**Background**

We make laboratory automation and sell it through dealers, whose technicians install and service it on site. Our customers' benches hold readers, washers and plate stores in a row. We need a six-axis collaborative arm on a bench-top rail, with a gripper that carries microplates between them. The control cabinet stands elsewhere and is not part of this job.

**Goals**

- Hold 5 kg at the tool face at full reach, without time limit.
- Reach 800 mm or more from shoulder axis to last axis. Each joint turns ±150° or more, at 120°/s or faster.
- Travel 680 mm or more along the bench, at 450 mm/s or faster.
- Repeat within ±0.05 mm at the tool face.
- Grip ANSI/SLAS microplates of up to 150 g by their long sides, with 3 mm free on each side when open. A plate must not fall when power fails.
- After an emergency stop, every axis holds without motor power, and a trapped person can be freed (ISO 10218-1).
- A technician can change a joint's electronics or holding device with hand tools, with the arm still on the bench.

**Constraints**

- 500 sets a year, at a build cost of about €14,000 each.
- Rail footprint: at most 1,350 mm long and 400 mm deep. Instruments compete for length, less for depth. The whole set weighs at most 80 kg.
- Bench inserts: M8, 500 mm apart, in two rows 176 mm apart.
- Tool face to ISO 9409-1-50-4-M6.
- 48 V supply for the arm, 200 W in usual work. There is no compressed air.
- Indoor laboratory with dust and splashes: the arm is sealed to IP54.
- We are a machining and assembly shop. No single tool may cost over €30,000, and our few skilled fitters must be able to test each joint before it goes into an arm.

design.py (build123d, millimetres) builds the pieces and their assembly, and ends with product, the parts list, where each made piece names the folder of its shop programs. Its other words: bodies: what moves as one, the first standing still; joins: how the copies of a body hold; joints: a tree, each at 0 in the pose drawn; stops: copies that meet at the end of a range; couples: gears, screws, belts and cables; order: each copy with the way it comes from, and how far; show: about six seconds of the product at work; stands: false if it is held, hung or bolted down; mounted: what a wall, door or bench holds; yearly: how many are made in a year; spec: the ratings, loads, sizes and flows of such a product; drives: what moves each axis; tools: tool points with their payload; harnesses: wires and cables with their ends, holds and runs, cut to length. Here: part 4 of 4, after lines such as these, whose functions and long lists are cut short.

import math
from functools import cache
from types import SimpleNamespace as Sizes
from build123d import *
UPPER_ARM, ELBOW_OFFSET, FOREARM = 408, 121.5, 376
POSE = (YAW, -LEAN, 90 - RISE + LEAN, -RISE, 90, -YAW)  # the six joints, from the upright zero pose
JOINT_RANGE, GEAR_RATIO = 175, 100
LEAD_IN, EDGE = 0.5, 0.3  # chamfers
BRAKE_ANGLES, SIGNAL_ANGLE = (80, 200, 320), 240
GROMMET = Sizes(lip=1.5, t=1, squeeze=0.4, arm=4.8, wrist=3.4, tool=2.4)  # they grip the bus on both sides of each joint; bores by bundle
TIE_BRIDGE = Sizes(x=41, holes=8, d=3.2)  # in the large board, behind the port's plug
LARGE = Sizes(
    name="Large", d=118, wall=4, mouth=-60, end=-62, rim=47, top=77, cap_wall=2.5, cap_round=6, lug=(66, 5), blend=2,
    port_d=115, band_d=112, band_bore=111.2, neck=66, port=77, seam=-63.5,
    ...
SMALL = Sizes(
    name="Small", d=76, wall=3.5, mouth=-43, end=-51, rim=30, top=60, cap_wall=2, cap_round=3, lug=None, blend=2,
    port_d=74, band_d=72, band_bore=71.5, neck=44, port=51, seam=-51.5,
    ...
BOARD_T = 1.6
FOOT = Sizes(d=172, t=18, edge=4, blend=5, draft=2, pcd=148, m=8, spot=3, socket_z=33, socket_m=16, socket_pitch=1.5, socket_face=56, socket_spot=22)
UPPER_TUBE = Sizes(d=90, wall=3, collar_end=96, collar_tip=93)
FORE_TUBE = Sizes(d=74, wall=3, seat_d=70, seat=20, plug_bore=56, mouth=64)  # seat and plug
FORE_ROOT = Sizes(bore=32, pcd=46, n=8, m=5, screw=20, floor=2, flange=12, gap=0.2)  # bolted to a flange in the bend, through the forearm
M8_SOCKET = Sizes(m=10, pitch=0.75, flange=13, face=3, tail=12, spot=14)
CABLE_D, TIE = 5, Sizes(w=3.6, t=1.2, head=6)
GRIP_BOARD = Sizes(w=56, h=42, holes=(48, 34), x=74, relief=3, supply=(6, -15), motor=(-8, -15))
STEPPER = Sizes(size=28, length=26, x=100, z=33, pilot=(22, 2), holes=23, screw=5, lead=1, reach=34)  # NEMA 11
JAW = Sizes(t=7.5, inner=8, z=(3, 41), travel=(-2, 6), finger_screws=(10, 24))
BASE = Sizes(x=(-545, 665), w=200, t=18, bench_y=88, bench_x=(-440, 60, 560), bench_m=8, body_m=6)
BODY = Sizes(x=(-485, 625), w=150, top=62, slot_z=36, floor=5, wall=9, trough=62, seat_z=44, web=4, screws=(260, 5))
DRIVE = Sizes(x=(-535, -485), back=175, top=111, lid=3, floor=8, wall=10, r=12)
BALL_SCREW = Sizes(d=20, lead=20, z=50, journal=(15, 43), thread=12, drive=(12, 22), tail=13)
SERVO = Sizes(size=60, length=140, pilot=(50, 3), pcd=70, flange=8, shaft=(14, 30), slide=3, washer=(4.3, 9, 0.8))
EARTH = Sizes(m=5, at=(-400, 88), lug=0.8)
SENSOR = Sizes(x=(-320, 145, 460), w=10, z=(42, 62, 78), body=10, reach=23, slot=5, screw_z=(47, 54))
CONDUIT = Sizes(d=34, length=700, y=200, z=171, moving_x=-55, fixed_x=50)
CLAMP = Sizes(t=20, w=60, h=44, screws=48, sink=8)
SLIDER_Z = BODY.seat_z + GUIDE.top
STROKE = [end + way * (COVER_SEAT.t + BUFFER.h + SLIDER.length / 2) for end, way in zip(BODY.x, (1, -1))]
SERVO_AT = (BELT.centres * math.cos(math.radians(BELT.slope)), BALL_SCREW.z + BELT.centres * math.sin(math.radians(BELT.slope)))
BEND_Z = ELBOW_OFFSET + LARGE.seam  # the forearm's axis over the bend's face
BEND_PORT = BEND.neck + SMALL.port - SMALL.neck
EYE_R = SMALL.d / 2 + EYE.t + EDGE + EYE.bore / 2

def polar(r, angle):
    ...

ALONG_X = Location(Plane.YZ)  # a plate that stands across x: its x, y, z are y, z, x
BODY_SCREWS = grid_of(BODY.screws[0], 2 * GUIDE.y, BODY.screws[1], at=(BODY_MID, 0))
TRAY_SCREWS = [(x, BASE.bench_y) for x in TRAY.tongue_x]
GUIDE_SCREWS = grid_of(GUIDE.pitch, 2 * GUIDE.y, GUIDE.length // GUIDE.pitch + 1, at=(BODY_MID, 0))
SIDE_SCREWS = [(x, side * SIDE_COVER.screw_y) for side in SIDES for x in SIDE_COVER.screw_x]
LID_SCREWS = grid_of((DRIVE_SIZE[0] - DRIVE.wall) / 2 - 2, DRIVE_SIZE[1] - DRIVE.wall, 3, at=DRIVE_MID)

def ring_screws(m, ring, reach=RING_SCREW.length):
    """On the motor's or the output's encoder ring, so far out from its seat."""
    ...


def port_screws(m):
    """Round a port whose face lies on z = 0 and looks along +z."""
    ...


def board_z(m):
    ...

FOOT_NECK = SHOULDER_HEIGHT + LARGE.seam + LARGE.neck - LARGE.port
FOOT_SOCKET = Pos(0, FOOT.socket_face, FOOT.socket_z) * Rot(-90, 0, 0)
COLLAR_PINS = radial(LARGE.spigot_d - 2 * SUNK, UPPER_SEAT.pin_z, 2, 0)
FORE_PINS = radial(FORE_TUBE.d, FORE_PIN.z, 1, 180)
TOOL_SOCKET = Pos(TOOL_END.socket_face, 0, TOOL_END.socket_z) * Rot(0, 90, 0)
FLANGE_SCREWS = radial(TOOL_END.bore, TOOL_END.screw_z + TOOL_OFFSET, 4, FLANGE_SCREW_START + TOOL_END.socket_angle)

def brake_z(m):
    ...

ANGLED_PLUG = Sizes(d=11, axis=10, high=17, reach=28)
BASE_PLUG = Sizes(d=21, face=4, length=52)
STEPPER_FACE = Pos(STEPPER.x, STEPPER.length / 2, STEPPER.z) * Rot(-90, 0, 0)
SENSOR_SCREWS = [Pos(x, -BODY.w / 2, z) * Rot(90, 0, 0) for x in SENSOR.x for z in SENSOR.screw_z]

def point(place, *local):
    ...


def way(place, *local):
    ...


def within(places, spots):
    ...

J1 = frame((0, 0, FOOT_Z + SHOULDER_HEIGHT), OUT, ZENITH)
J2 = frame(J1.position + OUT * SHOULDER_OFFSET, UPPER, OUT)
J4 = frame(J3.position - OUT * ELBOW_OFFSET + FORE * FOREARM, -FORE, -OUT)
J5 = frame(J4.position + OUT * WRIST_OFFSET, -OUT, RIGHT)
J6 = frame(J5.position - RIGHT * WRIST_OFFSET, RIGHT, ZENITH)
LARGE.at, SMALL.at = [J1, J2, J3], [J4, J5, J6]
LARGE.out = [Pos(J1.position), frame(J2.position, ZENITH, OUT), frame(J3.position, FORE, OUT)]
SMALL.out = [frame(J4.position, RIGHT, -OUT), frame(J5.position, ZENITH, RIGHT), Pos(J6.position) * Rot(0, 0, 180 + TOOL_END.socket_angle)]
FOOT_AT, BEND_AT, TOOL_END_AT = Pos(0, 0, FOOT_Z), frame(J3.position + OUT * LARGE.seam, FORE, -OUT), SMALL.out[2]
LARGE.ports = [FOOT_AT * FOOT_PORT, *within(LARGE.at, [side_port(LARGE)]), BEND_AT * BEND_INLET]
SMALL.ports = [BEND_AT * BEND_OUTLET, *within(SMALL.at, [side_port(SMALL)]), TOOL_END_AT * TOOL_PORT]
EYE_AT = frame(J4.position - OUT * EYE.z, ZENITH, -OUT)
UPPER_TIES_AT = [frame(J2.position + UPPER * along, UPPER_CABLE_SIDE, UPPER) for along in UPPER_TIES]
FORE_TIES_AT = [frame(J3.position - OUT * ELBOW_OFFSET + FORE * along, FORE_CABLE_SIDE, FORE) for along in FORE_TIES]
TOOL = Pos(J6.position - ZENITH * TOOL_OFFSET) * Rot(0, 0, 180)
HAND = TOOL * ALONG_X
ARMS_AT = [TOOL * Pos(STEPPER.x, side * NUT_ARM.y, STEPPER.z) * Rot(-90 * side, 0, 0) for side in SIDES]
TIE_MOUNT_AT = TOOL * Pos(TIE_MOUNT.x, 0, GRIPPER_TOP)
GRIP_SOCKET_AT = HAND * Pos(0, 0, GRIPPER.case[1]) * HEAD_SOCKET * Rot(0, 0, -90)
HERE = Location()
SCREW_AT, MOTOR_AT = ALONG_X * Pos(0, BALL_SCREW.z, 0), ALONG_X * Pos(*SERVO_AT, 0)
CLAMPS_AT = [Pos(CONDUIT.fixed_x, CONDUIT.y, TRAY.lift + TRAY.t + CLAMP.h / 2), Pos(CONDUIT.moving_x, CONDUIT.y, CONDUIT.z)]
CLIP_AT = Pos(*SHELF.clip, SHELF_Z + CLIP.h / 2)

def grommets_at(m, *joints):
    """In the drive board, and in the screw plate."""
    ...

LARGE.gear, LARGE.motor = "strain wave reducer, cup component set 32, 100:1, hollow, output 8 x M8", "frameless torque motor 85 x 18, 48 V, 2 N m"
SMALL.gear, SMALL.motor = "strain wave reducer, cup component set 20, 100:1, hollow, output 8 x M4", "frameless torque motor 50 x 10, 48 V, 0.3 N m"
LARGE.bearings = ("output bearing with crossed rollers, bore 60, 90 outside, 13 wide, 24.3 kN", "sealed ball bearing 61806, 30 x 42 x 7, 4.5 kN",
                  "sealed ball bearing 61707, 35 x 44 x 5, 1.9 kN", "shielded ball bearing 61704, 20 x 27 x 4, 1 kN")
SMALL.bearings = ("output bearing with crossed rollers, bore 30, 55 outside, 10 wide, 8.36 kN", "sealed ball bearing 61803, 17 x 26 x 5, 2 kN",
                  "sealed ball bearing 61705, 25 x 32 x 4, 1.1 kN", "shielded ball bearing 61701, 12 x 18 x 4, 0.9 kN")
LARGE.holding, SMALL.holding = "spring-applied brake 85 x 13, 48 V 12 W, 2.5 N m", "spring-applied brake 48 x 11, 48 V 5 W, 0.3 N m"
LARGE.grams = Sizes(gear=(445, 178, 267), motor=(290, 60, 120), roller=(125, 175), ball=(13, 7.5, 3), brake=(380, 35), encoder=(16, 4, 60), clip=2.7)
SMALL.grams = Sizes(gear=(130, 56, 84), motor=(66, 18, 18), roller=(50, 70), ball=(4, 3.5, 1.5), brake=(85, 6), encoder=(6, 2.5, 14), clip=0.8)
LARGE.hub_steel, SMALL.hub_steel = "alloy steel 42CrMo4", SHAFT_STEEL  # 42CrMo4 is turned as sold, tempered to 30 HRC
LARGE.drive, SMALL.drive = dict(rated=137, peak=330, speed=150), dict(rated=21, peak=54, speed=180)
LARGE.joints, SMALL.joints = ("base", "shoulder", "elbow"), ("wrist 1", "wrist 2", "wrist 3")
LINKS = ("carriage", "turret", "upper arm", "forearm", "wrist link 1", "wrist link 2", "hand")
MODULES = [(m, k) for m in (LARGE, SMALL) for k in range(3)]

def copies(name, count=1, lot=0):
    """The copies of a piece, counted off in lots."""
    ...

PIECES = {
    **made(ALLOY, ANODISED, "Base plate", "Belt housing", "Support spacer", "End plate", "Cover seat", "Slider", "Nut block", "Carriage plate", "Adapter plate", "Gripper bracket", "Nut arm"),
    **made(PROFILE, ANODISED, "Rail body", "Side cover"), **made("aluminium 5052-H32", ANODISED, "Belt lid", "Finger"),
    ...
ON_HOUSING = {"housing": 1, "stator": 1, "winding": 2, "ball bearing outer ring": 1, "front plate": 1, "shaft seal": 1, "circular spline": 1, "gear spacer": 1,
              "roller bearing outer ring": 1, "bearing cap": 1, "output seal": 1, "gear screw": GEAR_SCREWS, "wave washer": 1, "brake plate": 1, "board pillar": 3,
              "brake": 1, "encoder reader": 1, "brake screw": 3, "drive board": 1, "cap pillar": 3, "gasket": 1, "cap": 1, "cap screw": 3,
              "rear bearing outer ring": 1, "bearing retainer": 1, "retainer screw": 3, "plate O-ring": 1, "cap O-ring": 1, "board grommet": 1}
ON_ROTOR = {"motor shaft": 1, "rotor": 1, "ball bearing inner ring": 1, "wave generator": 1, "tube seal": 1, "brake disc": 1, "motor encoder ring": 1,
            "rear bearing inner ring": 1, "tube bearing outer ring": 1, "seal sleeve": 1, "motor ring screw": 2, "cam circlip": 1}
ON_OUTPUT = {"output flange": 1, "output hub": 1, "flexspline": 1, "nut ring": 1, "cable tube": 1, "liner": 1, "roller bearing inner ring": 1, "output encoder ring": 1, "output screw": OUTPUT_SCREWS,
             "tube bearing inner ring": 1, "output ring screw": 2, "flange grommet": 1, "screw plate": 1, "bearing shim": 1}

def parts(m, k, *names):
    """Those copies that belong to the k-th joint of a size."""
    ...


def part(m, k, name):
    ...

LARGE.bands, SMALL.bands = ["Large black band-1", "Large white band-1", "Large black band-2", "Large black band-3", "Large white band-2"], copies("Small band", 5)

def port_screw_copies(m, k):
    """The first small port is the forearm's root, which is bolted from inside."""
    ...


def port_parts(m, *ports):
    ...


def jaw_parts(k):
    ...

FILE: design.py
BODIES = {
    "rail": ["Base plate-1"],
    "carriage": ["Slider-1", *copies("Guide block", 4), *copies("Block screw", 16), "Ball nut-1", "Nut block-1", *copies("Nut flange screw", 4), *copies("Nut block screw", 2),
                 "Carriage plate-1", *copies("Carriage screw", 8), "Adapter plate-1", *copies("Adapter screw", 4), "Sensor flag-1", *copies("Flag screw", 2),
                 "Cable shelf-1", *copies("Shelf screw", 2), "Conduit clamp-2", *copies("Conduit clamp screw", 2, 1), "Cable clamp-1", "Cable clamp screw-1",
                 *copies("Carriage dowel", 2), *copies("Foot dowel", 2), *copies("Notch screw", 2),
                 "Foot-1", *copies("Foot bolt", 4), "Base socket-1", "Base plug-1", "Sliding ring-1", *port_parts(LARGE, 0), *parts(LARGE, 0, *ON_OUTPUT)],
    "turret": [*parts(LARGE, 0, *ON_HOUSING), "Sliding ring-2", *port_parts(LARGE, 1), *parts(LARGE, 1, *ON_OUTPUT)],
    "upper arm": [*parts(LARGE, 1, *ON_HOUSING), *copies("Collar", 2), *copies("Collar pin", 4), "Upper tube-1", *copies("Upper cable tie", 2), *port_parts(LARGE, 2, 3), *parts(LARGE, 2, *ON_HOUSING)],
    "forearm": ["Elbow bend-1", *parts(LARGE, 2, *ON_OUTPUT), "Sliding ring-3", *port_parts(LARGE, 4), "Forearm root-1", "Forearm end-1", "Forearm tube-1",
                *copies("Root screw", FORE_ROOT.n), *copies("Forearm pin", 2), *copies("Forearm cable tie", 2), "Cable eye-1", *port_parts(SMALL, 0, 1), *parts(SMALL, 0, *ON_HOUSING)],
    "wrist link 1": [*parts(SMALL, 1, *ON_HOUSING), *port_parts(SMALL, 2), *parts(SMALL, 0, *ON_OUTPUT)],
    "wrist link 2": [*parts(SMALL, 2, *ON_HOUSING), *port_parts(SMALL, 3), *parts(SMALL, 1, *ON_OUTPUT)],
    "hand": ["Tool housing-1", *parts(SMALL, 2, *ON_OUTPUT), *port_parts(SMALL, 4), "Tool board-1", *copies("Tool board screw", 3), *copies("M8 socket", 2), "Dust cap-1",
             "Tool flange-1", *copies("Tool flange screw", 4), "Gripper bracket-1", *copies("Bracket screw", 4), "Dowel-1", "Gripper back-1", "Gripper board-1",
             *copies("Gripper board screw", 4), "Gripper case-1", "Gripper head-1", *copies("Case screw", 4), "Stepper mount-1", *copies("Mount screw", 2), "Stepper-1",
             *copies("Stepper screw", 4), "Jaw rail-1", *copies("Jaw rail screw", 4), "Gripper plug-1", "Tie mount-1", "Tie mount screw-1"],
    **{f"{m.joints[k]} rotor": parts(m, k, *ON_ROTOR) for m, k in MODULES},
    "ball screw": ["Ball screw-1", "Support inner rings-1", "Lock nut-1", "Tail bearing inner ring-1", "Screw pulley-1", "Set screw-1", "Screw key-1"],
    "servo rotor": ["Servo rotor-1", "Motor pulley-1", "Set screw-2", "Motor key-1"],
    "gripper spindle": ["Stepper spindle-1"], "far jaw": [*jaw_parts(0), "Microplate-1"], "near jaw": jaw_parts(1),  # the plate is held between both pads
}


def module_joins(m, k):
    glued = [("stator", "housing"), ("rotor", "motor shaft"), ("liner", "cable tube")]
    pressed = [*[(name, "motor shaft") for name in ("wave generator", "seal sleeve", "ball bearing inner ring", "rear bearing inner ring", "tube bearing outer ring", "tube seal")],
               ("shaft seal", "front plate"), ("output seal", "bearing cap"), ("cable tube", "nut ring"), ("roller bearing inner ring", "output hub"),
               ("board grommet", "drive board"), ("flange grommet", "screw plate")]
    return [[part(m, k, a), part(m, k, b), how] for how, pairs in (("glue", glued), ("press", pressed), ("snap", [("cam circlip", "motor shaft")])) for a, b in pairs]


JOINS = [
    *[join for m, k in MODULES for join in module_joins(m, k)],
    *[[collar, "Upper tube-1", "glue"] for collar in copies("Collar", 2)], *[[end, "Forearm tube-1", "glue"] for end in ("Forearm root-1", "Forearm end-1")],
    *[[pin, f"Collar-{k + 1}", "press"] for k in range(2) for pin in copies("Collar pin", 2, k)], *[[pin, "Forearm tube-1", "press"] for pin in copies("Forearm pin", 2)],
    *[[pin, seat, "press"] for name, count, seat in (("Carriage dowel", 2, "Slider-1"), ("Foot dowel", 2, "Adapter plate-1")) for pin in copies(name, count)],
    *[[tie, "Upper tube-1", "tie"] for tie in copies("Upper cable tie", 2)], *[[tie, "Forearm tube-1", "tie"] for tie in copies("Forearm cable tie", 2)],
    *[[f"Finger pad-{k}", f"Finger-{k}", "glue"] for k in (1, 2)], ["Cable eye-1", "Small housing-1", "glue"],
    ["Tail bearing inner ring-1", "Ball screw-1", "press"], ["Dowel-1", "Tool flange-1", "press"],
    ["Base plug-1", "Base socket-1", "press"], ["Dust cap-1", "M8 socket-1", "press"], ["Gripper plug-1", "M8 socket-2", "press"],  # pushed in and screwed by their own rings
]


def joint(name, kind, on, moves, place, **more):
    return dict(name=name, type=kind, on=on, moves=moves, at=list(place.position), axis=way(place, 0, 0, 1), **more)


JOINTS = [  # each joint's own range; the controller also keeps out of poses where gripper, links, rail or bench meet
    joint("rail", "slide", "rail", "carriage", Pos(0, 0, SLIDER_Z) * ALONG_X, range=STROKE),
    joint("ball screw", "hinge", "rail", "ball screw", SCREW_AT), joint("servo rotor", "hinge", "rail", "servo rotor", MOTOR_AT * Pos(0, 0, BODY.x[0])),
    *[joint(m.joints[k], "hinge", LINKS[n], LINKS[n + 1], m.at[k], range=[-JOINT_RANGE - POSE[n], JOINT_RANGE - POSE[n]]) for n, (m, k) in enumerate(MODULES)],
    *[joint(f"{m.joints[k]} rotor", "hinge", LINKS[n + (n < 2)], f"{m.joints[k]} rotor", m.at[k]) for n, (m, k) in enumerate(MODULES)],
    joint("gripper", "slide", "hand", "near jaw", ARMS_AT[1], range=list(JAW.travel)), joint("far jaw", "slide", "hand", "far jaw", ARMS_AT[0], range=list(JAW.travel)),
    joint("gripper spindle", "hinge", "hand", "gripper spindle", TOOL * STEPPER_FACE),
]
COUPLES = [
    dict(follows="ball screw", drive="rail", ratio=-360 / BALL_SCREW.lead, between=["Ball screw-1", "Ball nut-1"], unit=True),
    dict(follows="servo rotor", drive="ball screw", between=["Motor pulley-1", "Screw pulley-1"], belt="Toothed belt-1"),
    *[dict(follows=f"{m.joints[k]} rotor", drive=m.joints[k], ratio=GEAR_RATIO if n < 2 else -GEAR_RATIO, between=parts(m, k, "wave generator", "flexspline"), unit=True)
      for n, (m, k) in enumerate(MODULES)],
    dict(follows="gripper spindle", drive="gripper", ratio=-360 / STEPPER.lead, between=["Stepper spindle-1", "Lead nut-2"], unit=True),
    dict(follows="far jaw", drive="gripper spindle", ratio=-STEPPER.lead / 360, between=["Lead nut-1", "Stepper spindle-1"], unit=True),
]


# ---- Order of assembly
def put(what, place=None, local=(0, 0, 1), travel=60):
    step = {"put": [what] if isinstance(what, str) else what}
    return step if place is None else {**step, "from": way(place, *local), "travel": travel}


def group(name, *steps):
    return {"group": name, "steps": list(steps)}


BELOW, AHEAD, BEHIND = (0, 0, -1), (1, 0, 0), (-1, 0, 0)


def build_module(m, k):
    """The two splines are meshed in the open; the cam enters last, turning; the tube's seal goes on over a fitting cone; the housing is warmed by 60 K to take the stack and the brake plate.
    The large output screws, class 12.9, are tightened to 30 N m: their 160 kN carry 480 N m. The wrists', class 12.9 too, are tightened to 4 N m.
    The retainer's screws are tightened to 1 N m, in the wrists to 0.5 N m."""
    name, at = m.joints[k], m.at[k]
    first = lambda *names: put(parts(m, k, *names))
    over = lambda *names: put(parts(m, k, *names), at, travel=m.d)
    under = lambda *names: put(parts(m, k, *names), at, BELOW, m.d)
    rings = lambda kind: (f"{kind} bearing inner ring", f"{kind} bearing outer ring")
    fix = lambda ring: [over(f"{ring} encoder ring"), *radial_screws(parts(m, k, f"{ring} ring screw"), within([at], ring_screws(m, ring)))]
    return [
        group(f"{name} shaft", first("motor shaft"), over("rotor"), over(*rings("rear")), over(*rings("tube"))),
        group(f"{name} rotor", first("front plate"), over(*rings("ball")), over("bearing retainer"), under("retainer screw"), put(f"@{name} shaft", at),
              under("seal sleeve"), under("shaft seal"), under("wave generator"), under("cam circlip")),
        group(f"{name} gear", first("nut ring"), over("cable tube"), under("flexspline"), under("gear spacer"), under("output hub"), under(*rings("roller")),
              under("bearing cap"), under("output seal"), {"put": parts(m, k, "cap O-ring"), "in_place": "threaded"},  # stretched into its groove
              over("circular spline"), put(f"@{name} rotor", at, travel=1.3 * m.d)),
        group(name, first("housing"), under("stator", "winding"), under("plate O-ring"), put(f"@{name} gear", at, BELOW, 1.3 * m.d),
              under("gear screw"), under("bearing shim"), under("output flange"), under("screw plate"), under("output screw"),
              over("tube seal"), over("wave washer"), over("brake plate"), over("board pillar"), over("brake", "brake disc"), *fix("motor"), *fix("output"),
              put(parts(m, k, "liner"), at, travel=1.5 * m.d), over("encoder reader"), over("brake screw"), over("drive board"), over("cap pillar"),
              over("board grommet"), under("flange grommet")),
    ]


def radial_screws(names, places):
    return [put(name, place, travel=20) for name, place in zip(names, places)]


def close_port(m, k):
    return [*radial_screws(port_screw_copies(m, k), within([m.ports[k]], port_screws(m))),
            {"put": [m.bands[k]], "in_place": "threaded"}]  # stretched over the joint


def close_cap(m, k):
    return [put(parts(m, k, name), m.at[k]) for name in ("gasket", "cap", "cap screw")]


def fit_jaw(k):
    outward = ARMS_AT[k]
    return [put(f"Jaw block-{k + 1}", outward), put(f"Jaw-{k + 1}", HAND), put(copies("Jaw screw", 4, k) + copies("Nut arm screw", 2, k), HAND)]


def fit_finger(k):
    outward = ARMS_AT[k]
    return [put(f"Finger-{k + 1}", outward), put(copies("Finger screw", 2, k), outward), put(f"Finger pad-{k + 1}", outward, BELOW, 20)]


ORDER = [
    put("Rail body-1"), put("Base plate-1", HERE, BELOW), put(copies("Body screw", len(BODY_SCREWS)), HERE, BELOW),
    put(copies("Guide rail", 2), HERE), put(copies("Guide screw", len(GUIDE_SCREWS)), HERE), put(copies("Guide block", 4)[::2], HERE, BEHIND, 500),
    group("drive end", put("Belt housing-1"), put("Support spacer-1", ALONG_X), put(["Support unit-1", "Support inner rings-1"], ALONG_X), put(copies("Support screw", 4), ALONG_X),
          put("Cover seat-1", ALONG_X), put([*copies("Seat screw", 2), *copies("Buffer", 2)], ALONG_X)),
    put("@drive end", HERE, BEHIND, 100), put(copies("Long housing screw", 2) + copies("Short housing screw", 2), HERE, BEHIND, 80),
    group("spindle", put(["Ball screw-1", "Ball nut-1"]), put("Nut block-1", ALONG_X, travel=700), put(copies("Nut flange screw", 4), HERE, BEHIND),
          put(["Tail bearing inner ring-1", "Tail bearing outer ring-1"], ALONG_X)),
    put("@spindle", ALONG_X, travel=1200), put("Lock nut-1", HERE, BEHIND), put(copies("Guide block", 4)[1::2], HERE, AHEAD, 650),
    group("tail end", put("End plate-1"), put("Cover seat-2", HERE, BEHIND), put([*copies("Seat screw", 2, 1), *copies("Buffer", 2, 1)], HERE, BEHIND)),
    put("@tail end", ALONG_X, travel=80), put(copies("End plate screw", 4), ALONG_X),
    put("Slider-1", HERE), put(copies("Block screw", 4, 1) + copies("Block screw", 4, 3) + copies("Nut block screw", 2), HERE),
    # The screws of nut flange and end housings are still slack, and the two blocks that would hide the flange's upper screws wait at the drive end.
    # With the slider at the tail end, the end plate is tightened, and the nut flange by a long key along the trough; then the two blocks are slid under the slider.
    put(copies("Block screw", 4, 0) + copies("Block screw", 4, 2), HERE),
    # The slider is run to the drive end, where the ball screw centres the belt housing; then that is tightened.
    put(["Servo motor-1", "Servo rotor-1"], ALONG_X), put(copies("Servo washer", 4), ALONG_X, travel=160), put(copies("Servo screw", 4), ALONG_X, travel=160),
    {"put": ["Screw key-1", "Motor key-1"], "path": [[0, -8, 0], [-60, 0, 0]]},
    group("belt drive", put(["Screw pulley-1", "Motor pulley-1"]), {"put": ["Toothed belt-1"], "in_place": "wound"}),  # laid round the loose pulleys
    put("@belt drive", HERE, BEHIND), put(copies("Set screw", 2), HERE, (0, 1, 0), DRIVE.back), put(copies("Access plug", 2), HERE, (0, 1, 0)),
    put("Conduit tray-1", HERE, (0, 1, 0)), put(copies("Tray screw", len(TRAY_SCREWS)), HERE),
    put("Earth screw-1", HERE), put("Belt lid-1", HERE, BEHIND), put(copies("Lid screw", len(LID_SCREWS)), HERE, BEHIND),
    put("Top cover-1", HERE), put(copies("Top cover screw", 4), HERE),
    put(copies("Side cover", 2), HERE), put(copies("Side cover screw", len(SIDE_SCREWS)), HERE),
    put(copies("Carriage dowel", 2), HERE), put("Carriage plate-1", HERE), put(copies("Carriage screw", 8), HERE), put(copies("Notch screw", 2), HERE, (0, -1, 0)),
    group("adapter", put("Adapter plate-1"), put(copies("Foot dowel", 2), HERE)), put("@adapter", HERE), put(copies("Adapter screw", 4), HERE),
    put(["Sensor flag-1", *copies("Slot sensor", 3)], HERE, (0, -1, 0)), put(copies("Flag screw", 2) + copies("Sensor screw", len(SENSOR_SCREWS)), HERE, (0, -1, 0)),
    put("Cable shelf-1", HERE, (0, 1, 0)), put(copies("Shelf screw", 2), HERE, (0, 1, 0), 150),
    put([*copies("Conduit clamp", 2), "Cable clamp-1"], HERE), put([*copies("Conduit clamp screw", 4), "Cable clamp screw-1"], HERE),
    put("Foot-1", HERE), put(copies("Foot bolt", 4), HERE), put("Base socket-1", FOOT_SOCKET),
    *[step for m, k in MODULES for step in build_module(m, k)],
    put("Sliding ring-1", HERE), put("@base", J1), *close_port(LARGE, 0), put("Sliding ring-2", J2), put("@shoulder", J2), *close_port(LARGE, 1),
    group("upper arm", put("Upper tube-1"), put("Collar-1", J2, BEHIND), put("Collar-2", J2, AHEAD), *radial_screws(copies("Collar pin", 4), within(LARGE.ports[2:4], COLLAR_PINS))),
    put("@upper arm", J2, AHEAD), *close_port(LARGE, 2), put("@elbow", J2, AHEAD), *close_port(LARGE, 3),
    put("Sliding ring-3", BEND_AT), put("Elbow bend-1", BEND_AT), *close_port(LARGE, 4),
    group("forearm", put("Forearm tube-1"), put("Forearm root-1", BEND_AT, BEHIND), put("Forearm end-1", BEND_AT, AHEAD),
          *radial_screws(copies("Forearm pin", 2), within(SMALL.ports[:2], FORE_PINS))),
    put("@forearm", BEND_AT, AHEAD), put(copies("Root screw", FORE_ROOT.n), BEND_AT, AHEAD, FOREARM), *close_port(SMALL, 0), put("@wrist 1", BEND_AT, AHEAD), *close_port(SMALL, 1),
    put("@wrist 2", J4, BELOW), *close_port(SMALL, 2), put("@wrist 3", J5, BELOW), *close_port(SMALL, 3),
    put("Tool housing-1", J6, BELOW), *close_port(SMALL, 4), put("Tool board-1", J6, BELOW), put(copies("Tool board screw", 3), J6, BELOW),
    put("M8 socket-1", TOOL_END_AT, AHEAD), put("Dust cap-1", TOOL_END_AT, AHEAD),
    put("Tool flange-1", J6, BELOW), *radial_screws(copies("Tool flange screw", 4), within([TOOL], FLANGE_SCREWS)),
    *[step for m, k in MODULES for step in close_cap(m, k)],
    *[group(f"nut {k + 1}", put(f"Nut arm-{k + 1}"), put(f"Lead nut-{k + 1}", ARMS_AT[k], BEHIND)) for k in range(2)],
    group("gripper drive", put("Stepper mount-1"), put(["Stepper-1", "Stepper spindle-1"], ARMS_AT[0]), put(copies("Stepper screw", 4), ARMS_AT[1]),
          put("@nut 1", ARMS_AT[0]), put("@nut 2", ARMS_AT[1])),
    group("gripper back", put("Gripper back-1"), put("Gripper board-1", HAND), put(copies("Gripper board screw", 4), HAND)),
    group("gripper", put("Gripper head-1"), put("Jaw rail-1", HAND), put(copies("Jaw rail screw", 4), HAND), put("M8 socket-2", HERE),
          put("@gripper drive", HAND, BELOW), put(copies("Mount screw", 2), HAND), put("Gripper case-1", HAND, BELOW), put("@gripper back", HAND, BELOW),
          put("Gripper bracket-1", HAND, BELOW), put(copies("Case screw", 4), HAND, travel=90), *fit_jaw(0), *fit_jaw(1), *fit_finger(0), *fit_finger(1)),
    put("Dowel-1", HERE, BELOW), put("@gripper", HERE, BELOW, 80), put(copies("Bracket screw", 4), HERE, BELOW), put("Tie mount-1", HERE), put("Tie mount screw-1", HERE), put("Gripper plug-1", HERE), put("Base plug-1", FOOT_SOCKET),
    put("Cable eye-1", HERE), {"put": [*copies("Upper cable tie", 2), *copies("Forearm cable tie", 2)], "in_place": "tied"}, put("Microplate-1", HERE, BELOW),
]

# ---- Wiring
# Two soft-started 48 V rails and the CAN pair come from the cabinet through the base socket, and run from board to board:
#   +48V feeds only the motor bridges: 18 A without end, 40 A for a second, slow fuse 20 A. The controller shares it out among the joints.
#     The elbow's board passes it on to the wrists (WRIST: 6 A without end, 15 A for a second) through a slow 10 A fuse and AWG18.
#     The cabinet's brake chopper (54 V, 2 ohms) lies on the arm's side of fuse and contactors, and stays on the rail when they open.
#   RUN, fused at 2 A, feeds the brakes (each through a 0.5 A fuse), the 12 V gate drivers, the 3.3 V logic and the tool board. No motor can feed it.
#     It never goes dead: behind its contactors the cabinet holds it at 24 V through a diode, on which logic, encoders and CAN run on.
#     Each board has a second switch in its brake's circuit that opens under 35 V, so at 24 V every brake closes whatever the software does.
# Each drive board serves its motor (J3), brake (J4) and encoder (J5). The tool board makes 24 V, 0.5 A, for the tool socket.
# 24 V, fused at 2 A, and RS-485 come from the cabinet by the outer cable to the gripper board (J1, JST PH, with a TVS array on the pair), which drives the stepper (J2, JST XH).
# The rail's 230 V servo, its 24 V brake, its encoder and the three 24 V slot sensors are wired to the rail's drive in the cabinet.
# The stop button works a two-channel safety relay. The drives have 0.3 s to stop under control; then its contactors open +48V, RUN's 48 V, the gripper's 24 V, and the mains,
# the safe-torque-off inputs and the brake supply of the rail's drive: all eight motors go dead, seven brakes close, and the gripper's lead screw locks itself.
# To free a person, a guarded hold-to-run button on the cabinet gives 48 V to RUN and 24 V to the rail's brake, and nothing to the motors. The joint that is chosen
# on the pendant opens its brake, and shorts its motor through the bridge's low side so that it can't drop (ISO 10218-1, movement without drive power).
# The servo is earthed through its power cable, and the rail by a lead of its own.
COLOURS = {"+48V": "red", "RUN": "orange", "COIL": "orange", "+24V": "brown", "TOOL_24V": "brown", "+3V3": "red", "GND": "black", "CANH": "yellow", "CANL": "green", "U": "yellow", "V": "green", "W": "blue",
           "BRAKE": "blue", "SCK": "white", "MISO": "yellow", "MOSI": "green", "CS": "blue", "OUT": "white", "IN": "grey", "A": "white", "B": "grey",
           "A1": "black", "A2": "green", "B1": "red", "B2": "blue"}
BASE_NETS, TOOL_BUS, BRAKE_NETS = ("+48V", "+48V", "GND", "GND", "RUN", "CANH", "CANL"), ("RUN", "CANH", "GND", "CANL"), ("COIL", "BRAKE")
ENCODER_NETS, TOOL_NETS = ("+3V3", "GND", "SCK", "MISO", "MOSI", "CS"), ("TOOL_24V", "OUT", "GND", "IN")
GRIPPER_NETS, STEPPER_NETS = ("+24V", "A", "GND", "B"), ("A1", "A2", "B1", "B2")
LARGE.ways = Sizes(port=[(49, -15, 57), (51, -7, 36), (56, -3, 15), (68, 0, 2)], motor=[(47, 6, 30), (51, 9, 42), (49, 16, 58), (39, 23, 66)])
SMALL.ways = Sizes(port=[(29, -12, 48), (31, -8, 38), (31, -4, 26), (33, -2, 14), (39, 0, 2)], motor=[(28, 4, 18.5), (31, 5, 28), (30.5, 9, 42), (24, 13, 49)])
LARGE.phases, SMALL.phases = ("AWG16 silicone", 10.5), ("AWG24 silicone", 2)
LARGE.leads, SMALL.leads = dict(motor=70, brake=29, encoder=21), dict(motor=55, brake=25, encoder=20)
BUS_WIRES, WRIST_WIRES = {"+48V": "AWG20", "GND": "AWG20", "RUN": "AWG24"}, {"+48V": "AWG18"}
WRIST_CONTACT = {"amps": 8.5}  # Micro-Fit 43030 for AWG18, with two pins of the housing loaded
CAN_PAIR = {"kind": "2x0.05 PTFE twisted pair robot cable", "d": 1.2}  # two AWG30 cores of fine copper alloy strands, with a lay of 12 and no jacket, twisted up to the plugs
MOTOR_AMPS, RUN_AMPS = (18, 18, 16, 6, 4, 2, 0), (1.5, 1.2, 1, 0.7, 0.6, 0.4, 0.3)
LARGE.bus_lengths, SMALL.bus_lengths = dict(tube=(25, 130), port=(9.8,)), dict(tube=(14, 105), port=())  # from the plug, hold by hold
BUS_LENGTHS = (65, 95, 440, 440, 70, 70, 20)  # on from there to the next joint
REFERENCES = dict(tube="J1", port="J2", motor="J3", brake="J4", encoder="J5")


def points(place, spots):
    return [point(place, *spot) for spot in spots]


def plug(m, k, socket):
    """Motor leads, and the bus through a joint's tube, get their housings after threading."""
    end = dict(board=part(m, k, "drive board"), ref=REFERENCES[socket], fitted_in_place=socket in ("motor", "tube"))
    return {**end, "keyed": f"label {REFERENCES[socket]}"} if socket in ("tube", "port") else end


def wire_end(on, by, place, at, out, row, pitch, **more):
    return dict(on=on, by=by, at=point(place, *at), out=way(place, *out), row=way(place, *row), pitch=pitch, **more)


def lead(name, after, first, second, length, via, nets, size, amps):
    wires = [[net, f"a.{pin}", f"b.{pin}", f"{size} {COLOURS[net]}", amps] for pin, net in enumerate(nets, 1)]
    return dict(name=name, after=after, ends=dict(a=first, b=second), runs=[["a", length, *via, "b"]], wires=wires)


def module_leads(m, k):
    at, side, name, after = m.at[k], m.at[k] * Rot(0, 0, SIGNAL_ANGLE), m.joints[k], part(m, k, "cap pillar")
    y, _, floor = m.lead_slot
    coil = wire_end(parts(m, k, "winding")[1], "lead", at, (math.sqrt((m.stator_stop / 2 - 1) ** 2 - y ** 2), y, floor + m.winding / 2), AHEAD, (0, 1, 0), m.winding / 2 - 0.2)
    found = [lead(f"{name} motor", after, coil, plug(m, k, "motor"), m.leads["motor"], points(at, m.ways.motor), "UVW", *m.phases)]
    for socket, unit, z, nets in (("brake", "brake", brake_z(m) + 8, BRAKE_NETS), ("encoder", "encoder reader", m.ring_top - 2, ENCODER_NETS)):
        aside = m.sockets[socket][2]
        end = wire_end(part(m, k, unit), "lead", side, (math.sqrt((m.brake[0] / 2) ** 2 - aside ** 2), aside, z), AHEAD, (0, 1, 0), 0.9)
        found.append(lead(f"{name} {socket}", after, end, plug(m, k, socket), m.leads[socket], [point(side, m.board_flats[1] + 3, aside, board_z(m) - 1)], nets, "AWG28 PTFE", 0.25))
    return found


def bus_end(m, k, socket):
    """A drive board's plug, its nets, its holds, the run through them, and the way on out of the joint."""
    at, holds = m.at[k], {}
    if socket == "tube":
        holds = {copy.lower(): dict(by=copy, at=point(seat, 0, 0, (GROMMET.t - BOARD_T) / 2), along=way(at, *BELOW))
                 for copy, seat in zip(parts(m, k, "board grommet", "flange grommet"), grommets_at(m, k))}
    elif m is LARGE:
        bridge = point(at, TIE_BRIDGE.x, m.sockets[socket][2], board_z(m) + BOARD_T + GROMMET.arm / 2 + EDGE)
        holds = {f"{m.joints[k]} tie": dict(tie=part(m, k, "drive board"), at=bridge, along=way(at, *AHEAD))}
    tail = [step for pair in zip(m.bus_lengths[socket], holds) for step in pair]
    return plug(m, k, socket), m.bus, holds, tail, points(at, m.ways.port) if socket == "port" else []


def bus_section(n, after, first, second, between=(), feed="+48V"):
    """Thin, fine-stranded supply wires and the twisted CAN pair lie loose in the joints; they are gripped with the joint in the middle of its range."""
    (a, nets_a, holds_a, tail_a, outward), (b, nets_b, holds_b, tail_b, inward) = first, second
    pins = lambda nets, net: [pin for pin, name in enumerate(nets, 1) if name == net]
    amps, wires = {"+48V": MOTOR_AMPS[n], "RUN": RUN_AMPS[n], "GND": MOTOR_AMPS[n] + RUN_AMPS[n]}, []
    for net, size in (BUS_WIRES | WRIST_WIRES if nets_b == SMALL.bus else BUS_WIRES).items():
        source = feed if net == "+48V" else net
        pairs = list(zip(2 * pins(nets_a, source), pins(nets_b, net)))  # the base socket has two leads on each power pin
        wires += [[net if source == net else f"{source}>{net}", f"a.{i}", f"b.{j}", f"{size} PTFE flex {COLOURS[net]}", amps[net] / len(pairs)] for i, j in pairs]
    if feed == "WRIST":
        a, b = a | WRIST_CONTACT, b | WRIST_CONTACT
    can = {**CAN_PAIR, "from": "a", "to": "b", "cores": [[net, str(*pins(nets_a, net)), str(*pins(nets_b, net)), COLOURS[net], 0.05] for net in ("CANH", "CANL")]}
    tails = ["a", *tail_a], ["b", *tail_b]
    in_the_link = dict(via=[tails[0][-1], BUS_LENGTHS[n], *outward, *between, *inward[::-1], tails[1][-1]], cover="twisted")  # this stretch does not move
    return dict(name=f"bus {n + 1}", after=after, ends=dict(a=a, b=b), holds=holds_a | holds_b, runs=[in_the_link, *[tail for tail in tails if tail[1:]]], wires=wires, cables=[can])


def open_end(x, y, z, out=BEHIND):
    return dict(by="open", at=[x, y, z], out=list(out))


BASE_TAIL = wire_end("Base socket-1", "lead", FOOT_AT * FOOT_SOCKET, (0, 0, -12), BELOW, AHEAD, 2), BASE_NETS, {}, [], points(FOOT_AT, [(0, 14, FOOT.socket_z + 1), (0, 1, FOOT_NECK)])
TOOL_PLUG = dict(board="Tool board-1", ref="J1"), TOOL_BUS, {}, [], []
BUS = [
    bus_section(0, "@base", BASE_TAIL, bus_end(LARGE, 0, "tube")),
    bus_section(1, "@shoulder", bus_end(LARGE, 0, "port"), bus_end(LARGE, 1, "tube")),
    bus_section(2, "@elbow", bus_end(LARGE, 1, "port"), bus_end(LARGE, 2, "port")),
    bus_section(3, "@wrist 1", bus_end(LARGE, 2, "tube"), bus_end(SMALL, 0, "port"), points(BEND_AT, [(15, 0, 38), (BEND_PORT, 0, BEND_Z)]), feed="WRIST"),
    bus_section(4, "@wrist 2", bus_end(SMALL, 0, "tube"), bus_end(SMALL, 1, "port")),
    bus_section(5, "@wrist 3", bus_end(SMALL, 1, "tube"), bus_end(SMALL, 2, "port")),
    bus_section(6, "Tool board-1", bus_end(SMALL, 2, "tube"), TOOL_PLUG),
]
HAND_LEADS = [
    lead("tool socket", "M8 socket-1", wire_end("M8 socket-1", "lead", TOOL_END_AT * TOOL_SOCKET, (0, 0, -M8_SOCKET.tail), BELOW, AHEAD, 1), dict(board="Tool board-1", ref="J2"),
         20, [], TOOL_NETS, "AWG28 PTFE", 0.5),
    lead("gripper socket", "Gripper case-1", wire_end("M8 socket-2", "lead", GRIP_SOCKET_AT, (0, 0, -M8_SOCKET.tail), BELOW, (0, 1, 0), 1), dict(board="Gripper board-1", ref="J1"),
         125, points(TOOL, [(131, 1, 16), (121, 4, 8), (113, 24, 5), (102, 28, 5), (96, 12, 7)]), GRIPPER_NETS, "AWG26 PTFE", 1),
    lead("stepper", "Gripper case-1", wire_end("Stepper-1", "lead", TOOL, (STEPPER.x, GRIP_BOARD.motor[0], STEPPER.z - STEPPER.size / 2), BELOW, (0, 1, 0), 1), dict(board="Gripper board-1", ref="J2"),
         70, points(TOOL, [(104, -18, 7), (101, -30, 5), (94, -20, 6)]), STEPPER_NETS, "AWG26 PTFE", 0.7),
]
TIES = {f"tie {n + 1}": dict(by=copy, at=point(at, (d + CABLE_D) / 2, 0, 0), along=way(at, *BELOW)) for n, (copy, at, d) in enumerate(
    [(f"{name} cable tie-{k + 1}", places[k], tube.d) for name, places, tube in (("Forearm", FORE_TIES_AT, FORE_TUBE), ("Upper", UPPER_TIES_AT, UPPER_TUBE)) for k in (1, 0)])}
OVER_THE_WRIST = [[-247, -110, 812], [-197, -128, 827], [-153, -138, 845], [-114, -130, 865], [-100, -70, 873], *points(EYE_AT, [(EYE_R, 0, -15), (EYE_R, 0, 15)])]
WRIST_SLACK = [[-55, 90, 866], [-30, 135, 835], [-40, 120, 797], [-42, 45, 793]]  # a bow behind the wrist, which feeds through the eye as the wrist turns
BEHIND_THE_ELBOW = [[190, -10, 630], [195, -30, 560], [150, -80, 525], [100, -100, 550], [85, -135, 560]]
SHOULDER_LOOP = [[-30, -150, 375], [-95, -160, 345], [-180, -130, 300], [-255, -50, 245],
                 [-290, 45, 190], [-260, 105, 162], [-200, 113, 156]]
BEND_R = (CONDUIT.z - CLAMPS_AT[0].position.Z) / 2
BEND_X = (CONDUIT.moving_x + CONDUIT.fixed_x - CLAMP.t - CONDUIT.length + math.pi * BEND_R) / 2
CONDUIT_BEND = [[BEND_X + x, CONDUIT.y, CONDUIT.z - BEND_R + z] for x, z in [polar(BEND_R, angle) for angle in range(90, 271, 45)]]
GRIPPER_CABLE = "2x2x0.25 twisted pair robot cable"  # one pair for the supply, one for RS-485
ARM_CABLE = "4x1.5+1x0.34+2x0.34 screened twisted pair robot cable"  # hybrid: CAN is a 120 ohm twisted pair in a screen of its own; both screens end on the plug's shell
ARM_CORES = {"+48V": ("red 1.5 mm2", MOTOR_AMPS[0] / 2), "GND": ("black 1.5 mm2", (MOTOR_AMPS[0] + RUN_AMPS[0]) / 2), "RUN": ("orange 0.34 mm2", RUN_AMPS[0]),
             "CANH": ("yellow 0.34 mm2", 0.05), "CANL": ("green 0.34 mm2", 0.05)}
OUTER_CABLES = dict(
    name="outer cables", after="Upper cable tie-1",
    ends={"gripper": dict(on="M8 socket-2", drawn="Gripper plug-1", by="M8 4", at=point(GRIP_SOCKET_AT, -ANGLED_PLUG.reach, 0, ANGLED_PLUG.axis), out=list(AHEAD),
                          fitted_in_place=True),  # wired once the cable is through the eye
          "arm": dict(on="Base socket-1", drawn="Base plug-1", by="M17 7", at=point(FOOT_AT * FOOT_SOCKET, 0, 0, BASE_PLUG.length), out=[0, 1, 0]),
          "cabinet": open_end(CONDUIT.fixed_x + 140, CONDUIT.y, 10)},
    holds={"hand": dict(tie="Tie mount-1", at=point(TIE_MOUNT_AT, 0, 0, ANGLED_PLUG.axis), along=list(AHEAD)), **TIES, "clamp": dict(by="Cable clamp-1", at=list(CLIP_AT.position), along=list(AHEAD)),
           **{name: dict(by=f"Conduit clamp-{k + 1}", at=list(CLAMPS_AT[k].position), along=list(BEHIND)) for k, name in enumerate(("fixed", "moving"))}},
    runs=[["gripper", 13, "hand", 670, *OVER_THE_WRIST, *WRIST_SLACK, "tie 1", 187.5, "tie 2", 380, *BEHIND_THE_ELBOW, "tie 3", 120.5, "tie 4", 715, *SHOULDER_LOOP, "clamp"],
          ["clamp", 245, [-45, 118, 156], [-7, 160, 160], "moving"], ["arm", 127, [-4, 172, 176], "moving"],
          dict(via=["moving", CONDUIT.length, *CONDUIT_BEND, "fixed"], cover="conduit 25"), ["fixed", 143, "cabinet"]],
    cables=[{"kind": GRIPPER_CABLE, "d": CABLE_D, "from": "gripper", "to": "cabinet", "cores": [[net, str(pin), str(pin), COLOURS[net], 1] for pin, net in enumerate(GRIPPER_NETS, 1)]},
            {"kind": ARM_CABLE, "d": 9, "from": "arm", "to": "cabinet",
             "cores": [[net, str(pin), str(pin + 4), *ARM_CORES[net]] for pin, net in enumerate(BASE_NETS, 1)]}],
)
LEAD_Y, LEAD_Z = -92, BASE.t + 2.5
SENSOR_LEADS = dict(
    name="sensor leads", after="Sensor screw-3",
    ends={**{f"s{k}": dict(on=f"Slot sensor-{k + 1}", by="lead", at=[x, -(BODY.w + SENSOR.body) / 2, SENSOR.z[0]], out=list(BELOW)) for k, x in enumerate(SENSOR.x)},
          "cabinet": open_end(BASE.x[1] - 10, LEAD_Y, LEAD_Z + 1)},
    holds={f"t{k}": dict(by="tape", on="Base plate-1", at=[x + 50, LEAD_Y, LEAD_Z], along=list(AHEAD)) for k, x in enumerate(SENSOR.x)},
    runs=[["s0", 65, "t0", 470, "t1"], dict(via=["t1", 319, "t2", 147, "cabinet"], cover="twisted"), ["s1", 65, "t1"], ["s2", 65, "t2"]],
    cables=[{"kind": "3x0.14 cable", "d": 3, "from": f"s{k}", "to": "cabinet",
             "cores": [[net, str(pin), str(3 * k + pin), colour, 0.02] for pin, (net, colour) in enumerate((("+24V", "brown"), (f"LIMIT{k + 1}", "black"), ("GND", "blue")), 1)]} for k in range(3)],
)
LEADS_END = BODY.x[0] + SERVO.length + 220
SERVO_CORES = [["U", "1", "1", "brown", 2.8], ["V", "2", "2", "black", 2.8], ["W", "3", "3", "grey", 2.8], ["PE", "4", "4", "green-yellow", 0],
               ["BRAKE_24V", "5", "5", "red", 0.3], ["BRAKE_0V", "6", "6", "blue", 0.3]]

SERVO_LEADS = [
    dict(name=f"servo {name}", after="Servo screw-1", runs=[["motor", 230, "cabinet"]], cables=[{"kind": kind, "d": 7, "from": "motor", "to": "cabinet", **load}],
         ends=dict(motor=dict(on="Servo motor-1", by="lead", at=[BODY.x[0] + SERVO.length, SERVO_AT[0] + y, SERVO_AT[1] - 12], out=list(AHEAD)),
                   cabinet=open_end(LEADS_END, SERVO_AT[0] + y, 4)))
    for name, kind, load, y in (("power", "6x0.5 screened cable", dict(cores=SERVO_CORES), -10), ("encoder", "6x0.14 screened cable", dict(amps=0.2), 10))]
EARTH_LEAD = dict(
    name="earth", after="Earth screw-1", runs=[["rail", 270, "cabinet"]], wires=[["PE", "rail.1", "cabinet.1", "2.5 mm2 green-yellow"]],
    ends=dict(rail=dict(on="Earth screw-1", by=f"ring M{EARTH.m}", at=[*EARTH.at, BASE.t], out=list(AHEAD), row=[0, 0, 1]),
              cabinet=open_end(LEADS_END, BASE.w / 2 + 10, 4)))
HARNESSES = [*[harness for m, k in MODULES for harness in module_leads(m, k)], *BUS, *HAND_LEADS, OUTER_CABLES, SENSOR_LEADS, *SERVO_LEADS, EARTH_LEAD]

product = {
    "name": "Six-axis collaborative arm with microplate gripper on a laboratory rail",
    "yearly": 500,
    "pieces": PIECES, "bodies": BODIES, "joins": JOINS, "joints": JOINTS, "couples": COUPLES, "order": ORDER, "harnesses": HARNESSES,
    "stops": [dict(joint="rail", at=at, between=["Slider-1", buffer]) for at, buffer in zip(STROKE, copies("Buffer", 4)[::2])],
    "drives": [
        dict(joint="rail", by=["Servo motor-1", "Servo rotor-1"], rated=340, peak=1000, speed=500, brake=True),
        *[dict(joint=m.joints[k], by=parts(m, k, "stator", "rotor"), brake=True, **m.drive) for m, k in MODULES],
        dict(joint="gripper", by=["Stepper-1", "Stepper spindle-1"], rated=20, peak=20, speed=10),
    ],
    "tools": [dict(on="Tool flange-1", at=list(TOOL.position), payload_kg=5)],
    "stands": False, "mounted": ["Base plate-1"],
    "show": [
        {"move": {"rail": 440, "base": 80, "wrist 3": 13}, "seconds": 1.5},
        {"move": {"wrist 2": 15}, "seconds": 0.4}, {"move": {"wrist 2": -15}, "seconds": 0.5},
        {"move": {"wrist 2": 0, "shoulder": 50, "elbow": 20, "wrist 1": 70}, "seconds": 1.4},
        {"move": {"gripper": 6}, "seconds": 0.6}, {"move": {"gripper": 0}, "seconds": 0.6},
        {"move": {"rail": 0, "base": 0, "shoulder": 0, "elbow": 0, "wrist 1": 0, "wrist 3": 0}, "seconds": 1.8},
    ],
    "spec": {"grams": 70000, "volts": 48, "watts": 200},
}
